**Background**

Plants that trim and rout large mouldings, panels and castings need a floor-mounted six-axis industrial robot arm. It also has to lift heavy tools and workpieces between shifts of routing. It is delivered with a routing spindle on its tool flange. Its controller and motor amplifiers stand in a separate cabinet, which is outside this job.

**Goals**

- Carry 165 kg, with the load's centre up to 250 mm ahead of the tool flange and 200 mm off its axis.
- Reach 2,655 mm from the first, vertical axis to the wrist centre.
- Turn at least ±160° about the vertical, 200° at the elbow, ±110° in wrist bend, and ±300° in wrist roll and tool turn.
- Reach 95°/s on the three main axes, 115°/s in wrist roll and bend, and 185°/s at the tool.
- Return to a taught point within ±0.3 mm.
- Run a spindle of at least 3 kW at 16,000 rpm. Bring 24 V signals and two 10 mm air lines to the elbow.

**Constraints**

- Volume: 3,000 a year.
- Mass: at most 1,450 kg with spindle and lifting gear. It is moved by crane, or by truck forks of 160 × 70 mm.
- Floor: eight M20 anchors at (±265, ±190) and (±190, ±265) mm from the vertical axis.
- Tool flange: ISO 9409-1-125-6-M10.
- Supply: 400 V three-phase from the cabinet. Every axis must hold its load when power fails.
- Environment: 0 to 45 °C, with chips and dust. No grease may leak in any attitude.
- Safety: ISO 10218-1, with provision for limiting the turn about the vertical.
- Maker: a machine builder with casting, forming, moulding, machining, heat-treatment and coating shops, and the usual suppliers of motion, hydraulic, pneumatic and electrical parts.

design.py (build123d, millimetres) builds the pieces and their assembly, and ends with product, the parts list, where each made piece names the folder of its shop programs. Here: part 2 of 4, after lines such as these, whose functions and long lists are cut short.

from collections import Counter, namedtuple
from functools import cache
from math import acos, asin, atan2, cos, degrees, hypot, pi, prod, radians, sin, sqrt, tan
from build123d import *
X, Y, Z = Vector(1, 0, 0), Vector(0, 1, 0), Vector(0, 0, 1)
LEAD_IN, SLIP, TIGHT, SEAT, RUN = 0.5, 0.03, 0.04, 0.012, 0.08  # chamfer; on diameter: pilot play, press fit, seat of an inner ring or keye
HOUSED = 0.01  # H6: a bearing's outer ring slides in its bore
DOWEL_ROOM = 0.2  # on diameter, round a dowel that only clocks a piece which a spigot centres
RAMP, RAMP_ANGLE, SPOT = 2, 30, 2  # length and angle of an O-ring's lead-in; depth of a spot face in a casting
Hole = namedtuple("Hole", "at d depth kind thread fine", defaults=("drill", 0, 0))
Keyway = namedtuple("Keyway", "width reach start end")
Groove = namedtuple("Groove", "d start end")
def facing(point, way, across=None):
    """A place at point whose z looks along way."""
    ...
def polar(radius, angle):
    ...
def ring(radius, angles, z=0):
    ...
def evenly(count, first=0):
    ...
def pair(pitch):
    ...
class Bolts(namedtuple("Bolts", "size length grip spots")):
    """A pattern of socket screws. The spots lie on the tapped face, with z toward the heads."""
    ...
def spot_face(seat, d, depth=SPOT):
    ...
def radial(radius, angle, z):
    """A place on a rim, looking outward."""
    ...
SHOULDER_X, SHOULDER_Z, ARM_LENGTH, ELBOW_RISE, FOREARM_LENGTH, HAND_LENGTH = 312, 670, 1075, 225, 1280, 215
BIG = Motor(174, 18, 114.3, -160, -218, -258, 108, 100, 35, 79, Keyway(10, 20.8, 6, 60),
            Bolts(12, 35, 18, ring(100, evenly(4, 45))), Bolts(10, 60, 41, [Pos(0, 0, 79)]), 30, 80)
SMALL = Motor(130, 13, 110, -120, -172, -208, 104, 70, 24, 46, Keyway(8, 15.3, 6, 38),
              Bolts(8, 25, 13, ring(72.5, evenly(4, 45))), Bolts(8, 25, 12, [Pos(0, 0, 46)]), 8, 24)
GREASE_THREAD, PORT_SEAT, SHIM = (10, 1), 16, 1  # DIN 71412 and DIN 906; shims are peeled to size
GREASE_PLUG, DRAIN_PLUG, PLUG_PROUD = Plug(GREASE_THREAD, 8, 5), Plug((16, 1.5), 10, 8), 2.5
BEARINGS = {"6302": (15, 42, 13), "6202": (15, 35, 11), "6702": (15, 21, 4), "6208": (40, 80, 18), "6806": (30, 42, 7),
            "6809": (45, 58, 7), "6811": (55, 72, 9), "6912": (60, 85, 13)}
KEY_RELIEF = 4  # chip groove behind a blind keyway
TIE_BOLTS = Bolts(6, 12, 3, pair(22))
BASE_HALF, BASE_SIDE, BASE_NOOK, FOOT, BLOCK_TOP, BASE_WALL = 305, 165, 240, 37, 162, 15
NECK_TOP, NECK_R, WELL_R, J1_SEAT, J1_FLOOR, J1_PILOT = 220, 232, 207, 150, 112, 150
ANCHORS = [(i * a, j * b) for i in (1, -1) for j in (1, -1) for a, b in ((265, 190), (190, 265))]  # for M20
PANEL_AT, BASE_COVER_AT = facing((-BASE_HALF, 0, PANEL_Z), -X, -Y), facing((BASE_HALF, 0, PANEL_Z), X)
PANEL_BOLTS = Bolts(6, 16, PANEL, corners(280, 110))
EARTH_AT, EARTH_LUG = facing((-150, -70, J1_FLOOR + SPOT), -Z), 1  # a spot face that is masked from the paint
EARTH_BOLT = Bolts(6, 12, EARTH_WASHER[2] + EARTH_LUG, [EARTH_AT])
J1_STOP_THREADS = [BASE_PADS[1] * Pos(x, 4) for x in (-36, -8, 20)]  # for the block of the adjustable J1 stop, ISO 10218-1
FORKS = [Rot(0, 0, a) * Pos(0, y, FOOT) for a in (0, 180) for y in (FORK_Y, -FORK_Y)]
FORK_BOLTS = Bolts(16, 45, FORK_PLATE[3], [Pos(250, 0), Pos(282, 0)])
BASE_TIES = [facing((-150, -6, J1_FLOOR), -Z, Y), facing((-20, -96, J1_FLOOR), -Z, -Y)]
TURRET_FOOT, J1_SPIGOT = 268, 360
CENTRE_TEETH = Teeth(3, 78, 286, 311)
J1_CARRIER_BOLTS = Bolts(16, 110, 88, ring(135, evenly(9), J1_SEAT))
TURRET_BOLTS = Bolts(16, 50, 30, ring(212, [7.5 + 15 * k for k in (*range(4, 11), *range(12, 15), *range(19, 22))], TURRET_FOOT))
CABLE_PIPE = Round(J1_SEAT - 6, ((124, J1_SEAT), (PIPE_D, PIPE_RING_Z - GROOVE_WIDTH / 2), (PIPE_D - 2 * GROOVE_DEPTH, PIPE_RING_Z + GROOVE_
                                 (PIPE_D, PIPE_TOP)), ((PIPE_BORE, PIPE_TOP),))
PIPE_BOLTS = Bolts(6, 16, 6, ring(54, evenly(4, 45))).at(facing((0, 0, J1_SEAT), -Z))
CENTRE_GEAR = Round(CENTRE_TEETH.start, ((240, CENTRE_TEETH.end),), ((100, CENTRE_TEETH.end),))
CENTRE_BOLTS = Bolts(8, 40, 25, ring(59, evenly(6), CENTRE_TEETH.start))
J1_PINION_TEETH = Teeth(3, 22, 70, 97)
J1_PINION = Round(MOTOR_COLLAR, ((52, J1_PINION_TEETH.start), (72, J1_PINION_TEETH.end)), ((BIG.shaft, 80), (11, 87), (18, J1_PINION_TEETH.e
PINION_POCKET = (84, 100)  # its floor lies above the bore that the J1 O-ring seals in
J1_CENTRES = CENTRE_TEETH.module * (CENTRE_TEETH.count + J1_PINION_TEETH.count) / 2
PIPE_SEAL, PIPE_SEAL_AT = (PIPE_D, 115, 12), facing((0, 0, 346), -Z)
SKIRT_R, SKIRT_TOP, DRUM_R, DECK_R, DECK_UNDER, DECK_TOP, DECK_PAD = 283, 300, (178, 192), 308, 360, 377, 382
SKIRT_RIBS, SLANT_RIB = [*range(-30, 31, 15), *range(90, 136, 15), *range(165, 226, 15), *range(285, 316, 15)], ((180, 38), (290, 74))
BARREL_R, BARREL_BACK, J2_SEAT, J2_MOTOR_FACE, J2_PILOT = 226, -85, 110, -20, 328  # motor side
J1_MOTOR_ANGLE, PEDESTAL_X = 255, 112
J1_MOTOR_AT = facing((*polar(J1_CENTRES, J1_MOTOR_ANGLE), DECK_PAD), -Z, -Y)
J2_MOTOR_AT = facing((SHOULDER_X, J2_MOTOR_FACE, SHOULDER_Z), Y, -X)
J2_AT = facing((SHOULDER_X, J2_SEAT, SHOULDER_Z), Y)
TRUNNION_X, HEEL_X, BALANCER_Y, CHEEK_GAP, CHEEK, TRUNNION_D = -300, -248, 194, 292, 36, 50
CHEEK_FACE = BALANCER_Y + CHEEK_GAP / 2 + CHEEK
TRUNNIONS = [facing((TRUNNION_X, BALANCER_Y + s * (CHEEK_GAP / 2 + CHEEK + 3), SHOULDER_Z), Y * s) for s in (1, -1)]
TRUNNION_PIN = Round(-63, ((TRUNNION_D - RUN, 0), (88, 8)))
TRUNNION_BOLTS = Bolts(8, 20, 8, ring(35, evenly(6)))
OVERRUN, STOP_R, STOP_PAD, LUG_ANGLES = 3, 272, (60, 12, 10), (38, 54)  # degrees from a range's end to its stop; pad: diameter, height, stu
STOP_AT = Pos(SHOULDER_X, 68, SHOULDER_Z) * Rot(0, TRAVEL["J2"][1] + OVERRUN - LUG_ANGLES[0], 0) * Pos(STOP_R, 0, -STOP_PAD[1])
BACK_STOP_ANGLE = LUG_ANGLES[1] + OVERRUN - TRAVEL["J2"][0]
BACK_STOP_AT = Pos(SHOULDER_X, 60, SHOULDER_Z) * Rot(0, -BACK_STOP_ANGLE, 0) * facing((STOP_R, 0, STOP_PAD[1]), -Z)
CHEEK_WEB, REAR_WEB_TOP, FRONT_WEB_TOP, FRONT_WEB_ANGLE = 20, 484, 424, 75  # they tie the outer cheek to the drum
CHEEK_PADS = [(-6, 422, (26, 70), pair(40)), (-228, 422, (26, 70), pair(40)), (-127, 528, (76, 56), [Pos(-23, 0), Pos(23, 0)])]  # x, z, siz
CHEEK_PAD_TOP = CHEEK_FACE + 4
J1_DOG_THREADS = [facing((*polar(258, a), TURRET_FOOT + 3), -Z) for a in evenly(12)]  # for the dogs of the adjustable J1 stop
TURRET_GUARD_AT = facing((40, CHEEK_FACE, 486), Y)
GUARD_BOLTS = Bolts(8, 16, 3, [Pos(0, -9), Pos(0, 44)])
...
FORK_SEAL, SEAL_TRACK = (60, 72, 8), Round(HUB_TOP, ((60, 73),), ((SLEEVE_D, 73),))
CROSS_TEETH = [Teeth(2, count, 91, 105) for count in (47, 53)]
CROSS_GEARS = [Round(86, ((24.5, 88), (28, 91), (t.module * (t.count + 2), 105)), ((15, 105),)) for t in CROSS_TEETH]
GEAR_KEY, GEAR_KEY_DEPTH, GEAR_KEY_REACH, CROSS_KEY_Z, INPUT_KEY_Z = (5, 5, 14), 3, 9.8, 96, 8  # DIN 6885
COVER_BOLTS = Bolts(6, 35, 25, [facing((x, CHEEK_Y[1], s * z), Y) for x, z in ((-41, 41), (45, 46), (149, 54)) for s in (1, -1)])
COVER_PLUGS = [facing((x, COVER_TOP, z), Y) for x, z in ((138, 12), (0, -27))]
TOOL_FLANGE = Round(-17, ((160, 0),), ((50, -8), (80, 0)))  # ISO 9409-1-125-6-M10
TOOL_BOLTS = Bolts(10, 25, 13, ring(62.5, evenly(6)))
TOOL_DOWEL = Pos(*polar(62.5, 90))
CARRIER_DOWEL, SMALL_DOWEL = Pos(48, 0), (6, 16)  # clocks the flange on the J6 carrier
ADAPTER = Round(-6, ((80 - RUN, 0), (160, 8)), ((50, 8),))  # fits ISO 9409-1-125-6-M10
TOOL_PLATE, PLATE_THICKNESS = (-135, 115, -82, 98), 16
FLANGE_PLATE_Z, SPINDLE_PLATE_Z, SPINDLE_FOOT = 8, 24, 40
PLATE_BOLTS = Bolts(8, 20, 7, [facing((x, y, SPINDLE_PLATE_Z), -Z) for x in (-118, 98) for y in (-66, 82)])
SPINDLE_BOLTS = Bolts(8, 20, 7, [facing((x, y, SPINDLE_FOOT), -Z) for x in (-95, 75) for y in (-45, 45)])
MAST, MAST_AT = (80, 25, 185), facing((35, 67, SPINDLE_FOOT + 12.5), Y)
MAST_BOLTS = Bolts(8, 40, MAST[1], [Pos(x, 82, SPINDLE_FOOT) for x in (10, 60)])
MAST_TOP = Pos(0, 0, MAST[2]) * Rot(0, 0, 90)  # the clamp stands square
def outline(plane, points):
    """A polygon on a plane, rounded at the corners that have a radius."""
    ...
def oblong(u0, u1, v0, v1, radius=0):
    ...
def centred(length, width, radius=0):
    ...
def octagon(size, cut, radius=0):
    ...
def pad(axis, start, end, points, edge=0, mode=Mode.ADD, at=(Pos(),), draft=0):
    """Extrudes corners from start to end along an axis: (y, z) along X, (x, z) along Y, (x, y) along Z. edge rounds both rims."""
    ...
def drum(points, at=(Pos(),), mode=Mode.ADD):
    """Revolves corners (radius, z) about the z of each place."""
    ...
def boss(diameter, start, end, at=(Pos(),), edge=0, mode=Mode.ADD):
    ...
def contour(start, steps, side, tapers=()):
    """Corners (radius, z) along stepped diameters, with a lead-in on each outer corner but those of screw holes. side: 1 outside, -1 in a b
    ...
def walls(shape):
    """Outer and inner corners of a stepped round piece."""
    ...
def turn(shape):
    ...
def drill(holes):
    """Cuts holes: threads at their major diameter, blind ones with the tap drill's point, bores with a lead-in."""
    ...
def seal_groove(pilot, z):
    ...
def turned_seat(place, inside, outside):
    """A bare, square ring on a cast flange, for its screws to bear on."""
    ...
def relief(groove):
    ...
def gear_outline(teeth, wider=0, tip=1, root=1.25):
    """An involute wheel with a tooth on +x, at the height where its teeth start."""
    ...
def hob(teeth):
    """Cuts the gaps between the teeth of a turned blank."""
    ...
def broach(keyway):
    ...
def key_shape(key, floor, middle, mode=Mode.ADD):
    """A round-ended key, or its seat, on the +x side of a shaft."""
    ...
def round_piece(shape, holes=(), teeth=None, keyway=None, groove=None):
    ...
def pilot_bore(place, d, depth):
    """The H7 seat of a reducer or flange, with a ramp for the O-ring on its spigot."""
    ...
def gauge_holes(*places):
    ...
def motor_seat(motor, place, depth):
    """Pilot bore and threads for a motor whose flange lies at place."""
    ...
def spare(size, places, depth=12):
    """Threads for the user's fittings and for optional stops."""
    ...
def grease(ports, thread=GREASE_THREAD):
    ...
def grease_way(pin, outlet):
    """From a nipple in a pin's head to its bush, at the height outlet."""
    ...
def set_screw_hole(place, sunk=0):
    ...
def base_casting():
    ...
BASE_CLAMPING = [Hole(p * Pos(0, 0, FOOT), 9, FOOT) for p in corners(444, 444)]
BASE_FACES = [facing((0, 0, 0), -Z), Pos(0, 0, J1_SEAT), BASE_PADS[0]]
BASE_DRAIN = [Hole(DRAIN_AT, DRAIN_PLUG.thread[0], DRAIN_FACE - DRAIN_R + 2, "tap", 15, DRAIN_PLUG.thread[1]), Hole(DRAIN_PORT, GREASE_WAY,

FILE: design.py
BASE_HOLES = [*BASE_CLAMPING, *BASE_DRAIN, Hole(BASE_FACES[1], J1_PILOT, 10, "fit"), *J1_CARRIER_BOLTS.tapped(J1_SEAT - J1_FLOOR),
              *(Hole(Pos(x, y, FOOT), 24, FOOT) for x, y in ANCHORS), *FORK_BOLTS.at(*FORKS).tapped(FOOT),
              *PANEL_BOLTS.at(PANEL_AT, BASE_COVER_AT).tapped(BASE_WALL + 1), *TIE_BOLTS.at(*BASE_TIES).tapped(), spot_face(EARTH_AT, 26), *EARTH_BOLT.tapped(),
              *spare(12, J1_STOP_THREADS, 20), *spare(6, [facing((286, BASE_SIDE, z), Y) for z in (122, 138)], 8), *gauge_holes(radial(NECK_R, 270, 208))]


def machined(casting, holes):
    with BuildPart() as piece:
        add(casting)
        drill(holes)
    return piece.part


def make_base():
    return machined(base_casting(), BASE_HOLES)


def skirt_pockets():
    """The rounded windows between the skirt's ribs; one rib runs aslant into the drum."""
    root, tip = (Vector(*polar(r, a)) for r, a in SLANT_RIB)
    with BuildSketch(Plane.XY.offset(SKIRT_TOP), mode=Mode.PRIVATE) as pockets:
        Circle(DECK_R + 30)
        Circle(DRUM_R[1], mode=Mode.SUBTRACT)
        with Locations([Rot(0, 0, a) * Pos(SKIRT_R, 0) for a in SKIRT_RIBS] + [facing(tip, Z, tip - root)]):
            Rectangle(2 * (tip - root).length, 14, mode=Mode.SUBTRACT)
        fillet(pockets.vertices(), 9)
    with BuildPart(mode=Mode.PRIVATE) as room:
        extrude(pockets.sketch, DECK_UNDER - SKIRT_TOP + 1)
        fillet(room.edges().filter_by(Axis.Z, reverse=True), 6)
    add(room.part, mode=Mode.SUBTRACT)


@cache
def turret_casting():
    shoulder = [facing((SHOULDER_X, 0, SHOULDER_Z), Y)]
    near, far = CHEEK_FACE - CHEEK, BALANCER_Y - CHEEK_GAP / 2
    heel = [(-318, 742, 52), (-372, 655, 52), (HEEL_X, 455, 60), (HEEL_X, DECK_UNDER + 1)]
    with BuildPart() as turret:
        # deck, skirt and the ribs between them
        drum([(0, TURRET_FOOT), (230, TURRET_FOOT), (232, TURRET_FOOT + 3), (SKIRT_R, TURRET_FOOT + 3, 4), (SKIRT_R - 1, SKIRT_TOP - 3),
              (DECK_R - 6, DECK_UNDER + 3), (0, DECK_UNDER + 3)])
        skirt_pockets()
        pad(Z, DECK_UNDER, DECK_TOP, [*((*polar(DECK_R + 8, a), 120) for a in range(165, 406, 30)), (120, 310, 40), (100, CHEEK_FACE - 2, 10),
                                      (-246, CHEEK_FACE - 2, 10), (-246, 215, 40)], edge=4)
        boss(140, 10, DECK_PAD - SKIRT_TOP + 2, [J1_MOTOR_AT])
        pad(Z, DECK_UNDER - 12, DECK_PAD, centred(184, 184, 14), at=ring(J1_CENTRES, [J1_MOTOR_ANGLE]))
        # pedestal, shoulder barrel and stop
        pad(Y, BARREL_BACK + 4, J2_SEAT - 6, [(PEDESTAL_X, DECK_UNDER + 2), (305, DECK_UNDER + 2, 14), (385, 420, 80), (480, 530, 14), (PEDESTAL_X, 620, 14)], edge=10)
        for y0, y1 in ((BARREL_BACK, -5), (12, J2_SEAT)):
            pad(Y, y0, y1, [(128, DECK_TOP + 2, 8), (228, DECK_TOP + 2, 8), (228, 520), (128, 600)], mode=Mode.SUBTRACT)
            pad(Y, y0, y1, [(244, DECK_TOP + 2, 8), (276, DECK_TOP + 2, 8), (365, 460), (244, 500)], mode=Mode.SUBTRACT)
        pad(X, -8, 8, [(90, DECK_TOP - 6), (192, DECK_TOP - 6), (108, 448), (90, 448)], edge=3, at=[Pos(236, 0), Pos(121, 0)])
        drum([(0, J2_MOTOR_FACE), (BARREL_R - 16, J2_MOTOR_FACE), (BARREL_R - 15, BARREL_BACK, 3),
              (BARREL_R - 3, BARREL_BACK, 6), (BARREL_R, J2_SEAT - 3, 5), (190, J2_SEAT - 3), (188, J2_SEAT), (0, J2_SEAT)], shoulder)
        top = Vector(36, 0) + polar(52, BACK_STOP_ANGLE - 180)  # level: the casting stands on it while its foot is milled
        pad(Y, -30, 34, [(-52, 0), (36, 0, 6), (top.X, top.Y, 6), (-76, -98)], edge=4, at=[BACK_STOP_AT])
        drum([(0, BARREL_BACK - 1), (BARREL_R - 13, BARREL_BACK - 1), (BARREL_R - 15, 65), (BARREL_R - 20, 70), (183, 70), (178, 65), (175, J2_MOTOR_FACE + 16),
              (171, J2_MOTOR_FACE + 12), (128, J2_MOTOR_FACE + 12), (124, J2_MOTOR_FACE), (0, J2_MOTOR_FACE)], shoulder, Mode.SUBTRACT)  # motor recess
        pad(Y, -44, 38, [(-52, 0), (40, 0, 6), (36, -34, 10), (-75, -135)], edge=4, at=[STOP_AT])
        # cheeks for the balancer
        pad(Y, near, CHEEK_FACE, [(100, DECK_UNDER + 1), (100, 545, 50), *heel], edge=10)
        pad(Y, near, near + 20, [(10, 395, 12), (10, 560, 20), (-225, 668, 12), (-282, 592, 12), (HEEL_X + CHEEK, 470, 40), (HEEL_X + CHEEK, 395, 12)], mode=Mode.SUBTRACT)
        pad(Y, far - CHEEK, far, [(-120, DECK_UNDER + 1), (-120, 660, 70), (94, 680), (112, 752), *heel], edge=6)
        pad(Y, far - CHEEK, far - 16, [(-140, 395, 12), (-140, 690, 12), (-225, 690, 12), (-282, 592, 12), (-226, 470, 40), (-226, 395, 12)], mode=Mode.SUBTRACT)
        boss(94, -CHEEK, 0, TRUNNIONS)
        boss(72, -10, SPOT, THRUST_SEATS)
        for x, z, size, _ in CHEEK_PADS:
            pad(Z, -8, 0, centred(*size, 8), edge=2, at=[facing((x, CHEEK_PAD_TOP, z), Y)])
        pad(X, -244, CHEEK_WEB - 244, oblong(far - 12, CHEEK_FACE - 10, DECK_TOP - 8, REAR_WEB_TOP), edge=4)
        pad(Y, -CHEEK_WEB / 2, CHEEK_WEB / 2, [(110, DECK_TOP - 8), (364, DECK_TOP - 8), (364, FRONT_WEB_TOP), (156, FRONT_WEB_TOP, 30)], edge=4,
            at=[Rot(0, 0, FRONT_WEB_ANGLE)])
        # fin and lug for the harness's arch
        pad(Y, far - CHEEK, far - CHEEK + ARCH_FIN, [(-50, 730), (18, ARCH_Z + 25, 8), (70, ARCH_Z + 25, 8), (150, 816), (98, 730)])
        pad(Z, -TIE_SEAT, 0, oblong(-20, 26, -25, 25, 8), edge=3, at=[RISER_TIE_AT])
        pad(Z, RISER_Y - BARREL_BACK - 14, -3, centred(*TIE_STEM), at=[RISER_TIE_AT * Rot(0, 0, -45)])
        # grease rooms of J1 and J2
        drum([(0, TURRET_FOOT), (DRUM_R[0], TURRET_FOOT), (DRUM_R[0] - 2, DECK_UNDER - 19), (DRUM_R[0] - 7, DECK_UNDER - 14), (50, DECK_UNDER - 14),
              (50, DECK_PAD), (0, DECK_PAD)], mode=Mode.SUBTRACT)
        boss(PINION_POCKET[0], 0, PINION_POCKET[1], [J1_MOTOR_AT], edge=3, mode=Mode.SUBTRACT)
        drum([(0, J2_MOTOR_FACE), (55, J2_MOTOR_FACE), (55, 11), (J2_PILOT / 2 - 7, 11), (J2_PILOT / 2 - 3, 15), (J2_PILOT / 2 - 2, J2_SEAT), (0, J2_SEAT)],
             shoulder, Mode.SUBTRACT)
        boss(TRUNNION_D - 6, -CHEEK - 10, 0, TRUNNIONS, mode=Mode.SUBTRACT)
    return turret.part


TURRET_CLAMPING = [*(Hole(Pos(x, y, DECK_TOP), 9, DECK_TOP - DECK_UNDER) for x, y in ((-205, 290), (30, 312), *(polar(294, a) for a in (202, 255, 308)))),
                   *(Hole(facing((x, 12, 410), Y), 9, 17) for x in (170, 275)), *(Hole(facing((-86, CHEEK_FACE, z), Y), 9, 16) for z in (463, 483)),
                   Hole(facing((-60, 48, 715), Y), 9, CHEEK), Hole(J2_AT * Pos(0, -200, -3), 9, 37)]
TURRET_GREASE = [(radial(DRUM_R[1], 150, 325), 17), (Pos(-70, 120, DECK_TOP), 32),
                 (facing((SHOULDER_X, J2_MOTOR_FACE + 12, SHOULDER_Z - 145), -Y), 20)]  # J1 in, J1 vent, J2 in
TURRET_FACES = [facing((0, 0, TURRET_FOOT), -Z), Pos(0, 0, DECK_PAD), J2_AT, J2_MOTOR_AT * Rot(180, 0, 0), *TRUNNIONS]
TURRET_SCREW_WAYS = [*(Hole(s * Pos(0, 0, DECK_TOP - TURRET_FOOT), 26, DECK_TOP - DECK_UNDER) for s in TURRET_BOLTS.spots), *TURRET_BOLTS.clear()]
THRUST_SPOTS = [spot_face(seat, 78) for seat in THRUST_SEATS]
TURRET_HOLES = [*TURRET_CLAMPING, *TURRET_SCREW_WAYS, *TURRET_BOLTS.spot_faces(), pilot_bore(TURRET_FACES[0], J1_SPIGOT, 10), Hole(PIPE_SEAL_AT, *PIPE_SEAL[1:], "bore"),
                *motor_seat(BIG, J1_MOTOR_AT, 6), *motor_seat(BIG, J2_MOTOR_AT, 6), pilot_bore(J2_AT, J2_PILOT, 22), *J2.case_bolts.at(J2_AT).tapped(),
                *spare(12, [J2_AT * p for p in ring(208, range(-30, 91, 15), -3)], 18),
                *(Hole(t, TRUNNION_D, CHEEK + 9, "fit") for t in TRUNNIONS), *THRUST_SPOTS, *TRUNNION_BOLTS.at(*TRUNNIONS).tapped(),
                *GUARD_BOLTS.at(TURRET_GUARD_AT).tapped(), *DECK_COVER_BOLTS.at(DECK_COVER_AT).tapped(), *TIE_BOLTS.at(*TURRET_TIES).tapped(),
                *spare(8, [facing((x, CHEEK_PAD_TOP, z), Y) * p for x, z, _, spots in CHEEK_PADS for p in spots], 10),
                *spare(STOP_PAD[2], [STOP_AT, BACK_STOP_AT], 15), *spare(12, J1_DOG_THREADS, 18), *grease(TURRET_GREASE),
                *gauge_holes(radial(SKIRT_R, 270, 285), J2_AT * radial(BARREL_R, 22.5, -16))]


def make_turret():
    return machined(turret_casting(), TURRET_HOLES)


def arm_sections(wall, outer):
    return [outline(Plane.XY.offset(z), oblong(back + wall, front - wall, inner + wall, outer, 30 - wall)) for z, back, front, inner in ARM_ROWS]


def screw_pockets(place, first, radius, hub, floor):
    """Three pockets between ribs, each for one group of a reducer's screws."""
    with BuildSketch(Plane.XY.offset(floor), mode=Mode.PRIVATE) as pockets:
        Circle(radius)
        Circle(hub, mode=Mode.SUBTRACT)
        with PolarLocations(radius / 2, 3, first + 60):
            Rectangle(radius + 4, 20, mode=Mode.SUBTRACT)
        fillet(pockets.vertices(), 20)
    with BuildPart(mode=Mode.PRIVATE) as room:
        extrude(pockets.sketch, 240)
        fillet(room.edges().group_by(Axis.Z)[0], 6)
    add(place * room.part, mode=Mode.SUBTRACT)


ARM_FOOT, ARM_HEAD = facing((0, ARM_FOOT_Y[0], 0), Y), facing((0, ARM_HEAD_Y[0], ARM_LENGTH), Y)
ARM_OUTLETS = [Hole(hub * Pos(0, 0, floor), GREASE_THREAD[0], floor - 6, "tap", 12, GREASE_THREAD[1]) for hub, floor in zip((ARM_FOOT, ARM_HEAD), HUB_FLOORS)]

@cache
def arm_casting():
    foot_depth, head_depth = ARM_FOOT_Y[1] - ARM_FOOT_Y[0], ARM_HEAD_Y[1] - ARM_HEAD_Y[0]
    left, right = CHANNEL_X - CHANNEL_WIDTH / 2, CHANNEL_X + CHANNEL_WIDTH / 2
    with BuildPart() as hollow:
        loft(arm_sections(ARM_WALL, ARM_FACE - ARM_WALL))
        pad(Z, 150, 970, oblong(left - ARM_WALL, right + ARM_WALL, CHANNEL_FLOOR - ARM_WALL, 400, 20), mode=Mode.SUBTRACT)
        pad(X, -200, 220, [(50, 120), (282, 120), (ARM_FACE, 325), (ARM_FACE, 875), (303, 938), (299, 975), (50, 975)], mode=Mode.INTERSECT)
        drum([(0, -90), (BARREL_R + 22, -90), (BARREL_R + 22, -16, 14), (ARM_FOOT_R + 6, -14), (ARM_FOOT_R + 4, 18, 10), (174, 18, 8), (176, 260), (0, 260)],
             [ARM_FOOT], Mode.SUBTRACT)
        drum([(0, -60), (ELBOW_R + 42, -60), (ELBOW_R + 36, 17, 14), (152, 17, 8), (154, 160), (0, 160)], [ARM_HEAD], Mode.SUBTRACT)
    with BuildPart() as arm:
        loft(arm_sections(0, ARM_FACE + 0.5))
        # the outer face slopes down to both bosses; the inner one clears turret and elbow
        pad(X, -200, 220, [(ARM_FOOT_Y[1] - 14, 40), (ARM_FOOT_Y[1] - 2, 90, 100), (ARM_FACE, 290, 200), (ARM_FACE, 896, 30), (ARM_HEAD_Y[1] - 3, 945, 40),
                           (ARM_HEAD_Y[1] - 16, 1060), (400, 1060), (400, 40)], mode=Mode.SUBTRACT)
        outer = [f for f in arm.faces() if f.geom_type in (GeomType.PLANE, GeomType.CYLINDER) and f.normal_at().Y > 0.5]
        fillet([e for f in outer for e in f.edges() if e.bounding_box().size.Z > 1], 16)
        # the stop lug of J2
        pad(Y, 52, 232, [(*polar(r, a), 8) for r, angles in ((316, LUG_ANGLES), (BARREL_R + 12, LUG_ANGLES[::-1])) for a in angles], edge=6)
        fillet(arm.edges(Select.NEW), 14)
        drum([(0, -80), (BARREL_R + 10, -80), (BARREL_R + 10, -30, 12), (ARM_FOOT_R - 6, -26, 10), (ARM_FOOT_R - 8, 4), (0, 4)], [ARM_FOOT], Mode.SUBTRACT)
        drum([(0, -60), (ELBOW_R + 30, -60), (ELBOW_R + 24, 4, 10), (0, 4)], [ARM_HEAD], Mode.SUBTRACT)
        drum([(0, 0), (128, 0), (131, 3), (ARM_HEAD_R, 3, 6), (ARM_HEAD_R - 3, head_depth, 16), (0, head_depth)], [ARM_HEAD])
        fillet(arm.edges(Select.NEW), 10)
        drum([(0, 0), (150, 0), (153, 3), (ARM_FOOT_R, 3, 6), (ARM_FOOT_R - 3, foot_depth, 14), (0, foot_depth)], [ARM_FOOT])
        # fork for the balancer's rod, and the stop lug of J3
        pad(Y, ARM_FOOT_Y[0] + 2, EAR_FACE - 3, [(-90, 170), (-CRANK - 76, 0, EAR_R), (-130, -130)], edge=5)
        boss(92, -20, 0, [ROD_PIN_AT])
        boss(100, 0, 60, [ROD_PIN_AT], mode=Mode.SUBTRACT)
        pad(Y, BALANCER_Y - EYE_WIDTH / 2 - 2, BALANCER_Y + EYE_WIDTH / 2 + 2, [(-320, -150), (-186, -150), (-190, 0), (-196, 150), (-320, 150)], mode=Mode.SUBTRACT)
        boss(ROD_PIN_D - 6, -110, 0, [ROD_PIN_AT], mode=Mode.SUBTRACT)
        lug = [(seat * Pos(r, 0)).position for seat, radii in zip(ELBOW_PAD_SEATS, (ELBOW_LUG[:2], ELBOW_LUG[1::-1])) for r in radii]
        pad(Y, *ARM_LUG_Y, [(p.X, p.Z, 3) for p in lug])
        # pockets, ribs and hubs of both bosses
        screw_pockets(ARM_FOOT, 30, 160, 50, J2.output_bolts.grip + SPOT)
        screw_pockets(ARM_HEAD, 90, 138, 44, J3.output_bolts.grip + SPOT)
        drum([(0, HUB_FLOORS[0]), (30, HUB_FLOORS[0], 8), (33, 72), (56, 72), (162, foot_depth - 8), (172, foot_depth + 70), (0, foot_depth + 70)], [ARM_FOOT], Mode.SUBTRACT)
        drum([(0, HUB_FLOORS[1]), (26, HUB_FLOORS[1], 8), (29, 64), (50, 64), (140, head_depth - 5), (146, head_depth + 20), (0, head_depth + 20)], [ARM_HEAD], Mode.SUBTRACT)
        boss(30, 100, foot_depth + 4, [ARM_FOOT * p for p in ring(180, (15, 95, 195))], edge=3)
        # harness channel, with pads for its plate and clamps
        drum([(0, -36), (19, -36), (19, -14, 10), (14, 0, 3), (0, 0)], [facing((x, ARM_PAD, z), Y) for x, z in ARM_BOSSES])
        boss(24, -14, 0, ARM_PLATE_BOLTS.at(ARM_PLATE_AT).spots)
        pad(Z, -24, 0, centred(126, 56, 6), at=SADDLES + TIE_PLATES)
        pad(Z, 170, 950, oblong(left, right, CHANNEL_FLOOR, 420, 10), mode=Mode.SUBTRACT)
        add(hollow.part, mode=Mode.SUBTRACT)
        for z in (375, 585):  # core openings
            pad(Y, CHANNEL_FLOOR - 20, CHANNEL_FLOOR + 5, oblong(left + 12, right - 12, z, z + 130, 12), mode=Mode.SUBTRACT)
    return arm.part


ARM_CLAMPING = [*(Hole(ARM_FOOT * p * q, 9, 69) for p in ring(180, (15, 95)) for q in (Pos(0, 0, 139), facing((0, 0, 3), -Z))),
                *(Hole(ARM_HEAD * p, 9, 81) for p in ring(150, (-60, -120), 84))]
ARM_FACES = [ARM_FOOT * Rot(180, 0, 0), ARM_HEAD * Rot(180, 0, 0)]
ARM_BOLTS = [J2.output_bolts.at(ARM_FOOT), J3.output_bolts.at(ARM_HEAD)]
ARM_HOLES = [*ARM_CLAMPING, *(Hole(f, ARM_PILOT, 8, "bore") for f in ARM_FACES), *(h for bolts in ARM_BOLTS for h in bolts.spot_faces() + bolts.clear()),
             *ARM_OUTLETS, *spare(8, [ARM_FOOT * p for p in ring(180, [195], 139)]),
             *spare(ELBOW_PAD[2], ELBOW_PADS), *gauge_holes(ARM_FOOT * radial(ARM_FOOT_R, 22.5, 20), ARM_HEAD * radial(ARM_HEAD_R, 195, 20)),
             Hole(ROD_PIN_AT, ROD_PIN_D, 99, "ream"), *ROD_PIN_BOLTS.at(ROD_PIN_AT).tapped(), *ARM_PLATE_BOLTS.at(ARM_PLATE_AT).tapped(ARM_WALL + 11),
             *SADDLE_BOLTS.at(*SADDLES).tapped(), *TIE_PLATE_BOLTS.at(*TIE_PLATES).tapped(ARM_WALL + 5), *spare(10, [facing((x, ARM_PAD, z), Y) for x, z in ARM_BOSSES])]


def make_lower_arm():
    return machined(arm_casting(), ARM_HOLES)


@cache
def balancer_casting():
    bore = CASE_BORE / 2
    with BuildPart() as case:
        pad(Z, CASE_FRONT - 80, CASE_FRONT, octagon(CASE_FLANGE, CASE_CORNER, FLANGE_RADIUS))
        drum([(0, -80), (CASE_R - 1, -80), (CASE_R + 3, -46, 30), (170, -20), (170, 0), (0, 0)], [Pos(0, 0, CASE_FRONT)], Mode.INTERSECT)  # the flange flows into the tube
        drum([(0, CASE_NOSE), (56, CASE_NOSE, 3), (58, CASE_BACK - 14, 6), (82, CASE_BACK - 12, 20), (CASE_R - 1, CASE_DOME - 5, 40),
              (CASE_R + 1, CASE_FRONT), (0, CASE_FRONT)])
        boss(84, -24, 0, CASE_PIVOTS)
        drum([(0, CASE_NOSE), (32, CASE_NOSE), (33, CASE_BACK, 5), (78, CASE_BACK, 10), (bore, CASE_DOME, 25), (bore + 1, CASE_FRONT), (0, CASE_FRONT)], mode=Mode.SUBTRACT)
        boss(54, -30, 0, CASE_PIVOTS, mode=Mode.SUBTRACT)
        boss(20, -7, 0, ring(146, evenly(4, 45), CASE_FRONT), mode=Mode.SUBTRACT)
    return case.part


BALANCER_FACES = [Pos(0, 0, CASE_FRONT), *CASE_PIVOTS]
BALANCER_CLAMPING = [*(Hole(p, 9, 44) for p in ring(146, evenly(4, 45), CASE_FRONT)),
                     *(Hole(facing((0, s * CASE_FLANGE / 2, z), Y * s), 9, 24) for s in (1, -1) for z in (-105, 272))]  # they also vent the case
BALANCER_HOLES = [*BALANCER_CLAMPING, *FRONT_BOLTS.at(BALANCER_FACES[0]).tapped(), Hole(BALANCER_FACES[0], FRONT_SPIGOT[0], FRONT_SPIGOT[1] + 1, "bore"),
                  *(Hole(p, 60, 25, "fit") for p in CASE_PIVOTS), *CASE_CAP_BOLTS.at(CASE_CAP_AT).tapped()]


def make_balancer_case():
    return machined(balancer_casting(), BALANCER_HOLES)


@cache
def elbow_casting():
    axis = [facing((0, 0, 0), Y)]
    with BuildPart() as elbow:
        drum([(0, J3_MOTOR_FACE), (122, J3_MOTOR_FACE), (132, J3_MOTOR_FACE + 22, 4), (ELBOW_R - 3, J3_MOTOR_FACE + 22, 8), (ELBOW_R, J3_SEAT - 3, 4),
              (166, J3_SEAT - 3), (164, J3_SEAT), (0, J3_SEAT)], axis)
        # gearbox: motor plate, body, forearm flange
        pad(X, GEARBOX_BACK + 4, 154, [(-138, 86, 20), (138, 86, 20), (138, 359, 24), (-138, 359, 24)], edge=4)
        pad(Z, 0, 8, centred(SMALL.flange + 6, SMALL.flange + 4, 16), at=WRIST_MOTOR_AT.values())
        pad(X, 150, 240, oblong(-117, 117, 107, 344, 48))
        drum([(0, 230), (FOREARM_FLANGE_R + 2, 230, 8), (FOREARM_FLANGE_R + 1, GEARBOX_FRONT), (0, GEARBOX_FRONT)], [SHAFT_LINE])
        pad(Y, 105, 143, oblong(150, 236, 212, 316, 10))
        pad(Z, -30, 0, centred(40, 104, 8), at=[ELBOW_CLAMP_AT])
        pad(Z, 320, 356, oblong(150, 232, 62, 96, 8), edge=3)
        pad(X, 148, 164, [(96, 359), (138, 359, 24), (138, 272), (128, 272), (128, 349, 14), (96, 349)], edge=3)  # rim of the motor plate
        pad(Z, -20, 0, oblong(-56, 10, -44, 44, 6), at=[CABLE_GUIDE_AT])
        # apron for the user's sockets, and the ribbed web that ties it to the ring
        pad(X, 196, APRON_FACE, [(-155, -112, 20), (168, -112, 20), (168, 190, 20), (60, 190), (60, 112), (-60, 112), (-110, 150, 20), (-155, 60, 40)], edge=6)
        pad(Y, 112, 160, [(60, -168), (210, -110), (210, 188), (130, 215), (60, 168)], edge=5)
        pad(X, 190, APRON_FACE - 12, [(-144, -101, 12), (110, -101, 12), (110, 76, 12), (-136, 76, 12), (-144, 55, 12)], mode=Mode.SUBTRACT)
        for z0, z1 in ((-70, 62), (84, 168)):
            pad(Y, 128, 180, oblong(204, 244, z0, z1, 14), mode=Mode.SUBTRACT)
        # the lugs that stop J3; the one for the upper end stands on a root on the ring
        inner, outer, thick = ELBOW_LUG
        pad(Z, 0, thick, oblong(inner, outer, 124, ELBOW_PAD_Y + 13, 3), at=[FOLD_LUG_AT])
        pad(Y, 128, 168, [(170, -3), (270, -3), (270, 3 - thick), (150, -90)], at=[BACK_LUG_AT])
        pad(Z, -thick, 0, oblong(inner, outer, 124, ELBOW_PAD_Y + 10, 3), at=[BACK_LUG_AT])
        pad(Z, -14, 0, centred(USER_PANEL[0] - 38, USER_PANEL[1] - 36, 8), mode=Mode.SUBTRACT, at=[USER_PANEL_AT])
        # grease rooms
        drum([(0, J3_MOTOR_FACE), (55, J3_MOTOR_FACE), (55, 106), (121, 106), (124, 109), (J3_PILOT / 2 - 3, 109, 6), (J3_PILOT / 2 - 2, J3_SEAT), (0, J3_SEAT)],
             axis, Mode.SUBTRACT)
        pad(X, 150, 232, oblong(-106, 106, 118, 333, 40), edge=4, mode=Mode.SUBTRACT)
        boss(60, 148, 156, [SHAFT_LINE])
        boss(GEARBOX_CORE, 145, 156, [SHAFT_LINE], mode=Mode.SUBTRACT)
        boss(FOREARM_PILOT - 5, 225, GEARBOX_FRONT, [SHAFT_LINE], mode=Mode.SUBTRACT)
        boss(72, 0, 30, WRIST_MOTOR_AT.values(), mode=Mode.SUBTRACT)
    return elbow.part


FOREARM_DOWEL = Pos(*polar(124, 90), GEARBOX_FRONT)
ELBOW_CLAMPING = [*(Hole(facing((APRON_FACE, y, z), X), 9, 12) for y, z in ((-120, -92), (40, -92), (-112, 64))),
                  *(Hole(facing((x, 160, z), Y), 9, 48) for x, z in ((180, -92), (158, -116)))]
ELBOW_GREASE = [(Pos(172, 79, 356), 34), (facing((190, -117, 200), -Y), 12), (facing((0, J3_MOTOR_FACE, -104), -Y), 33)]  # gearbox in and out, J3 in
ELBOW_FACES = [J3_AT, J3_MOTOR_AT * Rot(180, 0, 0), SHAFT_LINE * Pos(0, 0, GEARBOX_FRONT), WRIST_MOTOR_AT["J4"] * Rot(180, 0, 0)]
ELBOW_HOLES = [*ELBOW_CLAMPING, pilot_bore(J3_AT, J3_PILOT, 22), *J3.case_bolts.at(J3_AT).tapped(), *motor_seat(BIG, J3_MOTOR_AT, 6),
               *spare(8, [J3_AT * p for p in ring(175, range(-150, 1, 15), -3)]),
               pilot_bore(ELBOW_FACES[2], FOREARM_PILOT, 10), *FOREARM_BOLTS.at(SHAFT_LINE).tapped(), Hole(SHAFT_LINE * FOREARM_DOWEL, 10, 14, "blind ream"),
               Hole(SHAFT_LINE * Pos(0, 0, 156), BEARINGS["6806"][1] + HOUSED, 7, "fit"), Hole(SHAFT_LINE * Pos(0, 0, 149), 38, 2, "recess"),
               *(h for p in WRIST_MOTOR_AT.values() for h in motor_seat(SMALL, p, 5)),
               *USER_PANEL_BOLTS.at(USER_PANEL_AT).tapped(12), *ELBOW_GUARD_BOLTS.tapped(), *CLAMP_BOLTS.at(ELBOW_CLAMP_AT).tapped(),
               *GUIDE_PLATE_BOLTS.at(CABLE_GUIDE_AT).tapped(), *TIE_BOLTS.at(*ELBOW_TIES).tapped(), *grease(ELBOW_GREASE),
               *spare(6, [Pos(215, 79, 356), facing((154, 116, 337), X), facing((36, 172, 187), Y)], 8),
               *spare(6, [facing((x, 138, z), Y) for x, z in ((143, 280), (143, 296), (143, 312))], 8), *gauge_holes(J3_AT * radial(ELBOW_R, 195, -16))]


def make_elbow_housing():
    return machined(elbow_casting(), ELBOW_HOLES)


@cache
def forearm_casting():
    back, face, inner = GEARBOX_FRONT, GEARBOX_FRONT + FOREARM_FLANGE + SPOT, TUBE_R - TUBE_WALL
    throat = FOREARM_THROAT / 2
    with BuildPart() as forearm:
        drum([(38, back - 8), (FOREARM_PILOT / 2 - LEAD_IN, back - 8), ((FOREARM_PILOT - SLIP) / 2, back - 8 + LEAD_IN), ((FOREARM_PILOT - SLIP) / 2, back),
              (FOREARM_FLANGE_R, back), (FOREARM_FLANGE_R, face, 3), (110, face, 6), (78, 318, 40), (77, 374, 5), (TUBE_R, 376, 3),
              (TUBE_R, 868, 12), (80, 880, 8), (82, 920, 20), (113, 958, 12), (114, J4_SEAT), (J4_PILOT / 2 - 3, J4_SEAT), (J4_PILOT / 2 - 3, 959, 10),
              (inner + 2, J4_WALL[1], 6), (throat, J4_WALL[1]), (throat, J4_WALL[0]), (inner, J4_WALL[0], 6), (inner, 300, 10), (throat, 283), (throat, 266), (38, 265)])
        pad(Z, -22, 0, centred(26, 80, 10), at=[PAD_PLANE * Pos(x, 0) for x in FOREARM_PADS])
        pad(Z, -31, -20, oblong(-13, 13, 30, 40), at=[PAD_PLANE * Pos(x, 0) * Rot(0, 0, a) for x in FOREARM_PADS for a in (0, 180)])
        boss(PORT_SEAT + 8, -18, 0, J4_PORTS)
    return forearm.part


FOREARM_SEATS = [Hole(facing((0, 0, GEARBOX_FRONT - 8), -Z), BEARINGS["6912"][1] + HOUSED, BEARINGS["6912"][2] + SHIM, "fit"), pilot_bore(Pos(0, 0, J4_SEAT), J4_PILOT, 20)]
SEAL_SEATS = [Hole(mouth, SHAFT_SEALS["J4"][1], abs(floor - mouth.position.Z), "fit")
              for mouth, floor in zip((FOREARM_SEATS[0].at * Pos(0, 0, -FOREARM_SEATS[0].depth), Pos(0, 0, J4_WALL[1])), SEAL_FLOORS)]
FOREARM_WASHERS = [s * Pos(0, 0, FOREARM_FLANGE) for s in FOREARM_BOLTS.spots]
FOREARM_RING_Z = GEARBOX_FRONT - 4
FOREARM_HOLES = [*FOREARM_BOLTS._replace(grip=FOREARM_FLANGE).clear(), *grease((p, 29) for p in J4_PORTS), *gauge_holes(radial(114, 210, 978)),
                 *J4.case_bolts.at(Pos(0, 0, J4_SEAT)).tapped(), Hole(FOREARM_DOWEL * Rot(180, 0, 0), 10 + DOWEL_ROOM, 12, "blind"),
                 *spare(8, [PAD_PLANE * Pos(x, 0) * p for x in FOREARM_PADS for p in (*pair(PAD_PITCH), Pos())], 13)]


def make_forearm():
    with BuildPart() as forearm:
        add(forearm_casting())
        seal_groove(FOREARM_PILOT, FOREARM_RING_Z)
        turned_seat(Pos(0, 0, GEARBOX_FRONT + FOREARM_FLANGE), FOREARM_SEAT_R, FOREARM_FLANGE_R)
        drill(FOREARM_SEATS + SEAL_SEATS + FOREARM_HOLES)
    return forearm.part


WRIST_LINE, CROSS_LINE = facing((0, 0, 0), -X), facing((0, 0, 0), Y)  # z from the wrist centre to the forearm, and to the gear cover
J5_PORTS = [facing((-78, 58, 0), Y), Pos(0, 10, HUB_R + 1)]  # grease in and out
J6_PORTS = [facing((106, 20, 47 * s), Z * s) for s in (1, -1)]


@cache
def wrist_casting():
    back, face = -WRIST_BACK, -WRIST_BACK - J4.output_bolts.grip - SPOT
    with BuildSketch(Plane(CROSS_LINE).offset(DISC_Y[1])) as pockets:
        for first, *_, last in J5_SCREW_GROUPS:
            SlotArc(Edge.make_circle(J5_SCREW_R, start_angle=first, end_angle=last), 24)
    with BuildPart() as hub:
        top = DISC_Y[1] + DISC_LANDS
        drum([(0, DISC_Y[0]), (DISC_R, DISC_Y[0]), (DISC_R - 1, top, 5), (HUB_R, top, 4), (HUB_R - 1, HUB_TOP - 2, 6), (38, HUB_TOP - 2), (37, HUB_TOP), (0, HUB_TOP)], [CROSS_LINE])
        extrude(pockets.sketch, DISC_LANDS, dir=Y, mode=Mode.SUBTRACT)
    with BuildPart() as body:
        drum([(0, 0), (WRIST_NECK_R - 8, 0), (WRIST_NECK_R - 1, 100, 60), (WRIST_NECK_R + 2, face, 12), (WRIST_FLANGE_R, face, 3), (WRIST_FLANGE_R, back), (0, back)], [WRIST_LINE])
        pad(Y, -70, 70, [(10, WRIST_WAIST), (-122, WRIST_WAIST, 40), (-160, 66), (10, 66)], mode=Mode.SUBTRACT, at=[Pos(), Rot(180, 0, 0)])  # room for J5's swing
        add(hub.part)
        boss(PORT_SEAT + 8, -12, 0, J5_PORTS)
        boss(WRIST_BORE - 5, 20, back, [WRIST_LINE], mode=Mode.SUBTRACT)
        boss(WRIST_BORE - 4, DISC_Y[0], 36, [CROSS_LINE], edge=5, mode=Mode.SUBTRACT)
        boss(SLEEVE_D - 5, 30, HUB_TOP, [CROSS_LINE], mode=Mode.SUBTRACT)
    return body.part


WRIST_FLANGE_AT, WRIST_DISC_AT = facing((WRIST_BACK, 0, 0), X), facing((0, DISC_Y[0], 0), Y)
WRIST_FACES = [WRIST_FLANGE_AT * Rot(180, 0, 0), WRIST_DISC_AT * Rot(180, 0, 0), CROSS_LINE * Pos(0, 0, HUB_TOP)]
WRIST_BOLTS = [J4.output_bolts.at(WRIST_FLANGE_AT), J5.output_bolts.at(WRIST_DISC_AT)]
WRIST_HOLES = [Hole(WRIST_FACES[0], WRIST_BORE + HOUSED, 121 + SHIM, "fit"), Hole(WRIST_FACES[1], WRIST_BORE, 6, "fit"), Hole(WRIST_FACES[2], SLEEVE_D, 30, "fit"),
               set_screw_hole(Pos(), 18), *WRIST_BOLTS[1].spot_faces(), *(h for bolts in WRIST_BOLTS for h in bolts.clear()), *grease(zip(J5_PORTS, (23, 17))),
               *gauge_holes(WRIST_FLANGE_AT * radial(WRIST_FLANGE_R, 210, 8), WRIST_DISC_AT * radial(DISC_R, 270, 8))]


def make_wrist_body():
    with BuildPart() as body:
        add(wrist_casting())
        turned_seat(WRIST_FLANGE_AT * Pos(0, 0, J4.output_bolts.grip), WRIST_SEAT_R, WRIST_FLANGE_R)
        drill(WRIST_HOLES)
    return body.part


def cover_plan():
    narrow, wide = COVER_HALF
    half = [(-narrow, narrow, 32), (40, narrow, 200), (95, wide, 120), (J6_SEAT - 3, wide, 14)]
    return half + [(x, -z, r) for x, z, r in half[::-1]]


@cache
def fork_casting():
    hand_line, second = [facing((0, 0, 0), X)], [CROSS_LINE * Pos(CROSS_CENTRES, 0)]
    with BuildPart() as fork:
        drum([(0, 92), (36, 92, 8), (95, 141, 8), (96, J6_SEAT), (0, J6_SEAT)], hand_line)
        pad(Y, CHEEK_Y[1], 110, centred(400, 200), mode=Mode.SUBTRACT)
        drum([(0, -22), (33, -22, 20), (34, CHEEK_Y[0] + 2), (0, CHEEK_Y[0] + 2)], second)
        pad(Y, *CHEEK_Y, cover_plan())
        pad(Y, RING_Y[0] + 3, RING_Y[1] - 1, [(30, -110), (110, -72, 80), (J6_SEAT - 3, -72, 8), (J6_SEAT - 3, 72, 8), (110, 72, 80), (30, 110)], edge=5)
        drum([(0, RING_Y[0]), (RING_R - 1, RING_Y[0]), (RING_R, RING_Y[1], 8), (0, RING_Y[1])], [CROSS_LINE])
        pad(X, 144, J6_SEAT - 4, [(-92, -70), (-50, -RIB_TOP, 20), (24, -RIB_TOP, 8), (24, RIB_TOP, 8), (-50, RIB_TOP, 20), (-92, 70)], edge=4)  # ribs from the flange to the large cheek
        pad(Z, RING_Y[1] - 3, RING_Y[1], oblong(101, 125, -21, 21, 3), mode=Mode.SUBTRACT, at=[CROSS_LINE * Rot(0, 0, 125)])  # seat of the zero mark
        boss(PORT_SEAT + 6, -20, 0, J6_PORTS)
        boss(PORT_SEAT + 2, 0, 18, J6_PORTS, mode=Mode.SUBTRACT)
        boss(J5_PILOT - 5, RING_Y[0], RING_Y[1], [CROSS_LINE], mode=Mode.SUBTRACT)
        boss(2 * DISC_R + 8, RING_Y[1], -29, [CROSS_LINE], edge=6, mode=Mode.SUBTRACT)
        # gear rooms
        boss(66, CHEEK_Y[0], CHEEK_Y[1], [CROSS_LINE], mode=Mode.SUBTRACT)
        drum([(0, 8), (28, 8, 4), (28, 36), (25, 39), (25, CHEEK_Y[1]), (0, CHEEK_Y[1])], second, Mode.SUBTRACT)
        drum([(0, 104), (30, 104, 5), (31, 132), (J6_PILOT / 2 - 3, 144), (J6_PILOT / 2 - 2, J6_SEAT), (0, J6_SEAT)], hand_line, Mode.SUBTRACT)
    return fork.part


CHEEK_AT = CROSS_LINE * Pos(0, 0, CHEEK_Y[1])
FORK_FACES = [J5_AT, CHEEK_AT, J6_AT]
FORK_CLAMPING = [Hole(J5_AT * p, 6.6, RING_Y[1] - RING_Y[0]) for p in ring(104, (60, 180, 300))]
FORK_HOLES = [*FORK_CLAMPING, pilot_bore(J5_AT, J5_PILOT, 39), *J5.case_bolts.at(J5_AT).tapped(), pilot_bore(J6_AT, J6_PILOT, 21), *J6.case_bolts.at(J6_AT).tapped(),
              Hole(CHEEK_AT, BEARINGS["6811"][1] + HOUSED, 24, "fit"), Hole(CHEEK_AT * Pos(CROSS_CENTRES, 0), 63, 6, "bore"),
              Hole(CHEEK_AT * Pos(CROSS_CENTRES, 0, -6), SLEEVE_D, 46, "fit"), set_screw_hole(Pos(CROSS_CENTRES, 0)), *COVER_BOLTS.tapped(),
              *grease((p, 24) for p in J6_PORTS), *gauge_holes(J5_AT * radial(RING_R, 90, -22), J6_AT * radial(RIB_TOP, 90, -10))]


def make_wrist_fork():
    return machined(fork_casting(), FORK_HOLES)


COVER_FACES = [CHEEK_AT * Rot(180, 0, 0)]
COVER_POCKETS = [Hole(COVER_FACES[0] * Pos(x, 0), gear.outside[-1][0] + 3, 26, "recess") for x, gear in zip((0, CROSS_CENTRES), CROSS_GEARS)]
COVER_HOLES = [*COVER_BOLTS.clear(7), *grease([(p, 6) for p in COVER_PLUGS], DRAIN_PLUG.thread)]


@cache
def cover_casting():
    with BuildPart() as cover:
        pad(Y, CHEEK_Y[1], COVER_TOP, cover_plan())
        fillet(cover.edges().group_by(Axis.Y)[-1], 5)
        for pocket in COVER_POCKETS:
            boss(pocket.d - 5, 0, pocket.depth - 2, [pocket.at * Rot(180, 0, 0)], edge=3, mode=Mode.SUBTRACT)
    return cover.part


def make_wrist_cover():
    return machined(cover_casting(), COVER_POCKETS + COVER_HOLES)


# ================================================================ turned pieces and gears
def flipped(z):
    """A face at height z that looks down."""
    return facing((0, 0, z), -Z)


def motor_keyway(motor):
    return motor.key._replace(width=motor.key.width + SLIP, end=motor.key.end + 4)


def keyway_relief(motor):
    keyway = motor_keyway(motor)
    return Groove(round(2 * keyway.reach + 1.5), keyway.end, keyway.end + KEY_RELIEF)


PIPE_HOLES, CENTRE_HOLES = PIPE_BOLTS.clear(), CENTRE_BOLTS.clear()
TRUNNION_HOLES = TRUNNION_BOLTS.clear() + grease_way(TRUNNION_PIN, -52)
ROD_PIN_HOLES, ROD_PIN_WAY, GUIDE_HOLES = ROD_PIN_BOLTS.clear(6.5), grease_way(ROD_PIN, BALANCER_Y - EAR_FACE), GUIDE_BOLTS.clear()
FLANGE_HOLES = [*J6.output_bolts.at(Pos(0, 0, TOOL_FLANGE.start)).clear(9), *TOOL_BOLTS.tapped(17), Hole(TOOL_DOWEL, 10, 17, "ream"),
                Hole(CARRIER_DOWEL, SMALL_DOWEL[0] + DOWEL_ROOM, 17), *gauge_holes(radial(80, 90, TOOL_FLANGE.start / 2))]
ADAPTER_HOLES = [*TOOL_BOLTS._replace(grip=8).clear(), Hole(TOOL_DOWEL * Pos(0, 0, 8), 10.1, 8)]

def make_cable_pipe():
    return round_piece(CABLE_PIPE, PIPE_HOLES)


def make_centre_gear():
    return round_piece(CENTRE_GEAR, CENTRE_HOLES, CENTRE_TEETH)


def make_j1_pinion():
    return round_piece(J1_PINION, (), J1_PINION_TEETH, motor_keyway(BIG), keyway_relief(BIG))


def make_wrist_pinion(joint):
    return round_piece(PINIONS[joint], (), PINION_TEETH[joint], motor_keyway(SMALL), keyway_relief(SMALL))


def wheel_keyway(joint):
    wheel = WHEELS[joint]
    return Keyway(SHAFT_KEY[0] + SLIP, wheel.inside[-1][0] / 2 + 1.7, wheel.start, wheel.inside[-1][1])


def make_wrist_wheel(joint):
    return round_piece(WHEELS[joint], (), WHEEL_TEETH[joint], wheel_keyway(joint))


def spline_socket(joint):
    """The internal spline in a drive shaft's front end."""
    start = SPLINE_RELIEFS[joint].end
    return gear_outline(SPLINES[joint]._replace(start=start), SPLINE_PLAY, 1.2, 0.8), SHAFTS[joint].outside[-1][1] - start


def make_drive_shaft(joint):
    with BuildPart() as shaft:
        turn(SHAFTS[joint])
        for radius, middle in SHAFT_KEYS[joint]:
            key_shape(SHAFT_KEY, radius - SHAFT_KEY_DEPTH, middle, Mode.SUBTRACT)
        if joint in SPLINES:
            relief(SPLINE_RELIEFS[joint])
            extrude(*spline_socket(joint), dir=Z, mode=Mode.SUBTRACT)
    return shaft.part


def gear_keyway(start, end):
    return Keyway(GEAR_KEY[0] + SLIP, GEAR_KEY_REACH, start, end)


def make_cross_gear(number):
    return round_piece(CROSS_GEARS[number], (), CROSS_TEETH[number], gear_keyway(CROSS_GEARS[number].start, CROSS_TEETH[number].end))


def bevel_blank(bevel, shape):
    """Outer and inner corners (radius, z) of a mitre gear and the hub or shaft behind it."""
    pitch, step = BEVEL_MODULE * bevel.count / 2, BEVEL_MODULE / sqrt(2)
    toe = 1 - bevel.face / (pitch * sqrt(2))
    tip = (toe * (pitch + step), toe * (pitch - step))
    crown = pitch + BEVEL_CROWN
    outer = [tip, (crown, crown * tip[1] / tip[0]), (crown, 2 * pitch - crown), (2 * pitch - shape.start, shape.start), (shape.outside[0][0] / 2, shape.start)]
    bore = contour(bevel.recess, shape.inside or ((0, shape.outside[-1][1]),), -1)
    return outer + walls(shape)[0][2:], [tip, (2 * pitch * toe - bevel.recess, bevel.recess)] + bore


def bevel_flank(bevel):
    """Half a tooth gap at the heel, as (across, above the pitch cone): the root, then the flank's spherical involute."""
    cone, base = BEVEL_MODULE * bevel.count / sqrt(2), asin(cos(radians(BEVEL_ANGLE)) / sqrt(2))
    involute, points = lambda a: acos(cos(a) / cos(base)) / sin(base) - acos(tan(base) / tan(a)), []
    for height in (-0.58, -0.42, -0.15, 0.25, 0.75, 1.3):
        slant = pi / 4 + atan2(height * BEVEL_MODULE, cone)
        half = (pi / 2 + BEVEL_PLAY / BEVEL_MODULE) / bevel.count + involute(slant) - involute(pi / 4)
        x, y, z = sin(slant) * cos(half), sin(slant) * sin(half), cos(slant)
        points.append((cone * sqrt(2) * y / (x + z), cone * (x - z) / (x + z)))
    return [(points[0][0] - 0.15, -0.85 * BEVEL_MODULE), *points]


def bevel_plane(bevel, size=1):
    pitch = size * BEVEL_MODULE * bevel.count / 2
    return Plane((pitch, 0, pitch), x_dir=Y, z_dir=(-1, 0, -1))


def bevel_gap(bevel, size):
    """The section of a gap on +x, at a share of the heel's distance from the apex."""
    right = [Vector(*p) * size for p in bevel_flank(bevel)]
    left = [Vector(-p.X, p.Y) for p in right]
    edges = [Edge.make_three_point_arc(left[0], (0, -1.3 * BEVEL_MODULE * size), right[0]), Edge.make_line(*right[:2]), Edge.make_spline(right[1:]),
             Edge.make_line(right[-1], left[-1]), Edge.make_spline(left[:0:-1]), Edge.make_line(left[1], left[0])]
    return bevel_plane(bevel, size) * Face(Wire(edges))


def bevel_piece(bevel, shape, holes=(), spline=None, keyway=None, key_seat=None, neck=None):
    outer, inner = bevel_blank(bevel, shape)
    with BuildPart() as gear:
        drum(outer + inner[:0:-1])
        gap = loft([bevel_gap(bevel, size) for size in (0.68, 1.06)], ruled=True, mode=Mode.PRIVATE)
        with PolarLocations(0, bevel.count):
            add(gap, mode=Mode.SUBTRACT)
        drill(holes)
        if neck:
            drum(oblong(neck.d / 2, neck.d / 2 + 3 * NECK_RADIUS, neck.start, neck.end, NECK_RADIUS), mode=Mode.SUBTRACT)
        if spline:
            hob(spline)
        if keyway:
            broach(keyway)
        if key_seat:
            key_shape(GEAR_KEY, *key_seat, Mode.SUBTRACT)
    return gear.part


END_BOLT = Bolts(6, 16, 3, [Pos()])  # holds a gear on its shaft's end
CROSS_SHAFT_HOLES = END_BOLT.at(Pos(0, 0, CROSS_SHAFT.outside[-1][1])).tapped()
GEAR_KEY_FLOOR = CROSS_SHAFT.outside[-1][0] / 2 - GEAR_KEY_DEPTH


def make_j5_bevel_shaft():
    return bevel_piece(LARGE_BEVEL, J5_BEVEL_SHAFT, spline=SPLINES["J5"])


def make_j6_bevel_shaft():
    return bevel_piece(SMALL_BEVEL, J6_BEVEL_SHAFT, spline=SPLINES["J6"], neck=J6_NECK)


def make_cross_shaft():
    return bevel_piece(SMALL_BEVEL, CROSS_SHAFT, CROSS_SHAFT_HOLES, key_seat=(GEAR_KEY_FLOOR, CROSS_KEY_Z))


def make_j5_bevel_gear():
    return bevel_piece(LARGE_BEVEL, J5_BEVEL, keyway=gear_keyway(LARGE_BEVEL.recess, J5_BEVEL.outside[0][1]))


def make_j6_bevel_gear():
    return bevel_piece(SMALL_BEVEL, J6_BEVEL, keyway=gear_keyway(SMALL_BEVEL.recess, J6_BEVEL.outside[0][1]))


def make_bearing_sleeve():
    return round_piece(SLEEVE)


def make_cross_spacer():
    return round_piece(CROSS_SPACER)


def make_seal_track():
    return round_piece(SEAL_TRACK)


def make_inner_spacer():
    return round_piece(INNER_SPACER)


def make_outer_spacer():
    return round_piece(OUTER_SPACER)


def make_tool_flange():
    return round_piece(TOOL_FLANGE, FLANGE_HOLES)


def make_tool_adapter():
    return round_piece(ADAPTER, ADAPTER_HOLES)


def make_trunnion_pin():
    return round_piece(TRUNNION_PIN, TRUNNION_HOLES)


def make_trunnion_bush():
    return round_piece(TRUNNION_BUSH, groove=TRUNNION_GROOVE)


def make_rod_pin():
    return round_piece(ROD_PIN, ROD_PIN_HOLES + ROD_PIN_WAY)


def make_eye_bush():
    return round_piece(EYE_BUSH, groove=EYE_GROOVE)


def make_balancer_rod():
    return round_piece(ROD)


def make_guide_bush():
    return round_piece(GUIDE_BUSH, GUIDE_HOLES)


def spring_steps(mouth, floors, bore):
    """Corners (radius, z) down the nested seats that centre the springs, from the height mouth into a bore."""
    points, side = [], 1 if floors[-1] > mouth else -1
    for spring, floor in zip(SPRINGS.values(), floors):
        points += [(spring.outside / 2 + SPRING_PLAY, z) for z in (mouth, floor) if floor != mouth]
        mouth = floor
    return points + [(bore / 2 + LEAD_IN, mouth), (bore / 2, mouth + side * LEAD_IN)]


def spring_plate_walls():
    """The turned rim, with a lip inside the outer spring, and the seats of the other three."""
    outer, *others = SPRINGS.values()
    lip, rim = outer.outside / 2 - outer.wire - SPRING_PLAY, PLATE_D / 2
    return ([(lip - LEAD_IN, PLATE_LIP), (lip, PLATE_LIP - LEAD_IN), (lip, outer.seat), (rim - LEAD_IN, outer.seat), (rim, outer.seat - LEAD_IN), (rim, others[0].seat)],
            [*spring_steps(PLATE_LIP, [PLATE_LIP, *(s.seat for s in others)], PLATE_BORE), (PLATE_BORE / 2, PLATE_BACK - 1)])


@cache
def spring_plate_casting():
    core, back, rim = PLATE_BORE / 2 - 2.5, PLATE_BOSS[0] / 2, PLATE_D / 2 + SPOT
    with BuildPart() as cup:
        drum([(core, PLATE_BACK), (back, PLATE_BACK), (back, PLATE_BOSS[1], 2), (rim, 30, 3), (rim, PLATE_LIP), (87, PLATE_LIP), (86, 26, 3),
              (66, 26, 2), (65, 16, 3), (48, 16, 2), (46, PLATE_HUB + SPOT, 2), (core, PLATE_HUB + SPOT)])
    return cup.part


def make_spring_plate():
    outer, inner = spring_plate_walls()
    with BuildPart() as cup:
        add(spring_plate_casting())
        drum([*outer, (PLATE_D / 2, inner[-1][1]), *inner[::-1]], mode=Mode.INTERSECT)
    return cup.part


# ================================================================ milled, sawn, cut and bent pieces
EYE_PLAN = [(-20, -EYE_NECK), (20, -EYE_NECK), (20, -34, 12), (EYE_R, -18, 30), (EYE_R, EYE_R, EYE_R - 1), (-EYE_R, EYE_R, EYE_R - 1), (-EYE_R, -18, 30), (-20, -34, 12)]
EYE_HOLES = [Hole(Pos(0, 0, EYE_WIDTH / 2), 48, EYE_WIDTH, "fit"), Hole(facing((0, -EYE_NECK, 0), -Y), 24, 36, "tap through", 36)]
FRONT_PLATE_HOLES = [*FRONT_BOLTS.clear(), *GUIDE_BOLTS.at(Pos(0, 0, FRONT_PLATE)).tapped(), *spare(8, ring(115, (90, 270), FRONT_PLATE))]
FLANGE_PLATE_HOLES = [*TOOL_BOLTS._replace(grip=5).at(Pos(0, 0, FLANGE_PLATE_Z)).clear(11), *PLATE_BOLTS.clear(9),
                      Hole(TOOL_DOWEL * Pos(0, 0, SPINDLE_PLATE_Z), 10.1, PLATE_THICKNESS)]
SPINDLE_PLATE_HOLES = [*PLATE_BOLTS.tapped(PLATE_THICKNESS), *SPINDLE_BOLTS.clear(9), *MAST_BOLTS.tapped(PLATE_THICKNESS)]
MAST_HOLES = [*MAST_BOLTS.at(MAST_AT.inverse()).clear(), *CLAMP_BOLTS.at(MAST_TOP).tapped()]


def plate(points, start, end, holes=(), windows=()):
    """A flat piece; windows: (corners, places)."""
    with BuildPart() as piece:
        pad(Z, start, end, points)
        for window, places in windows:
            pad(Z, start, end, window, mode=Mode.SUBTRACT, at=places)
        drill(holes)
    return piece.part


def disc(diameter, thickness, holes):
    with BuildPart() as piece:
        with BuildSketch():
            Circle(diameter / 2)
        extrude(amount=thickness)
        drill(holes)
    return piece.part


def eye_casting():
    return plate(EYE_PLAN, -EYE_WIDTH / 2, EYE_WIDTH / 2, [Hole(Pos(0, 0, EYE_WIDTH / 2), 43, EYE_WIDTH)])


def make_rod_eye():
    return machined(eye_casting(), EYE_HOLES)


def front_plate_walls():
    """The turned spigot, and the springs' seats with the guide's bore."""
    spigot, mouth, bore = FRONT_SPIGOT[0] / 2 - RUN, -FRONT_SPIGOT[1], GUIDE_D / 2
    return ([(spigot - LEAD_IN, mouth), (spigot, mouth + LEAD_IN), (spigot, 0)],
            [*spring_steps(mouth, [s.socket for s in SPRINGS.values()], GUIDE_D), (bore, FRONT_PLATE - LEAD_IN), (bore + LEAD_IN, FRONT_PLATE)])


@cache
def front_plate_casting():
    core, mouth = GUIDE_D / 2 - 3, -FRONT_SPIGOT[1]
    with BuildPart() as lid:
        pad(Z, 0, FRONT_PLATE, octagon(CASE_FLANGE, CASE_CORNER, FLANGE_RADIUS))
        boss(FRONT_SPIGOT[0] + 2 * SPOT, mouth, 0)
        drum([(0, mouth), (96, mouth), (core, 6), (core, FRONT_PLATE), (0, FRONT_PLATE)], mode=Mode.SUBTRACT)
    return lid.part


def make_front_plate():
    outer, inner = front_plate_walls()
    with BuildPart() as lid:
        add(front_plate_casting())
        drum([*outer, (CASE_FLANGE, 0), (CASE_FLANGE, FRONT_PLATE), *inner[::-1]], mode=Mode.INTERSECT)
        drill(FRONT_PLATE_HOLES)
    return lid.part


def make_flange_plate():
    return plate(oblong(*TOOL_PLATE, 4), FLANGE_PLATE_Z, SPINDLE_PLATE_Z, FLANGE_PLATE_HOLES)


def make_spindle_plate():
    return plate(oblong(*TOOL_PLATE, 4), SPINDLE_PLATE_Z, SPINDLE_FOOT, SPINDLE_PLATE_HOLES)


def make_mast():
    return plate(centred(*MAST[:2]), 0, MAST[2], MAST_HOLES)
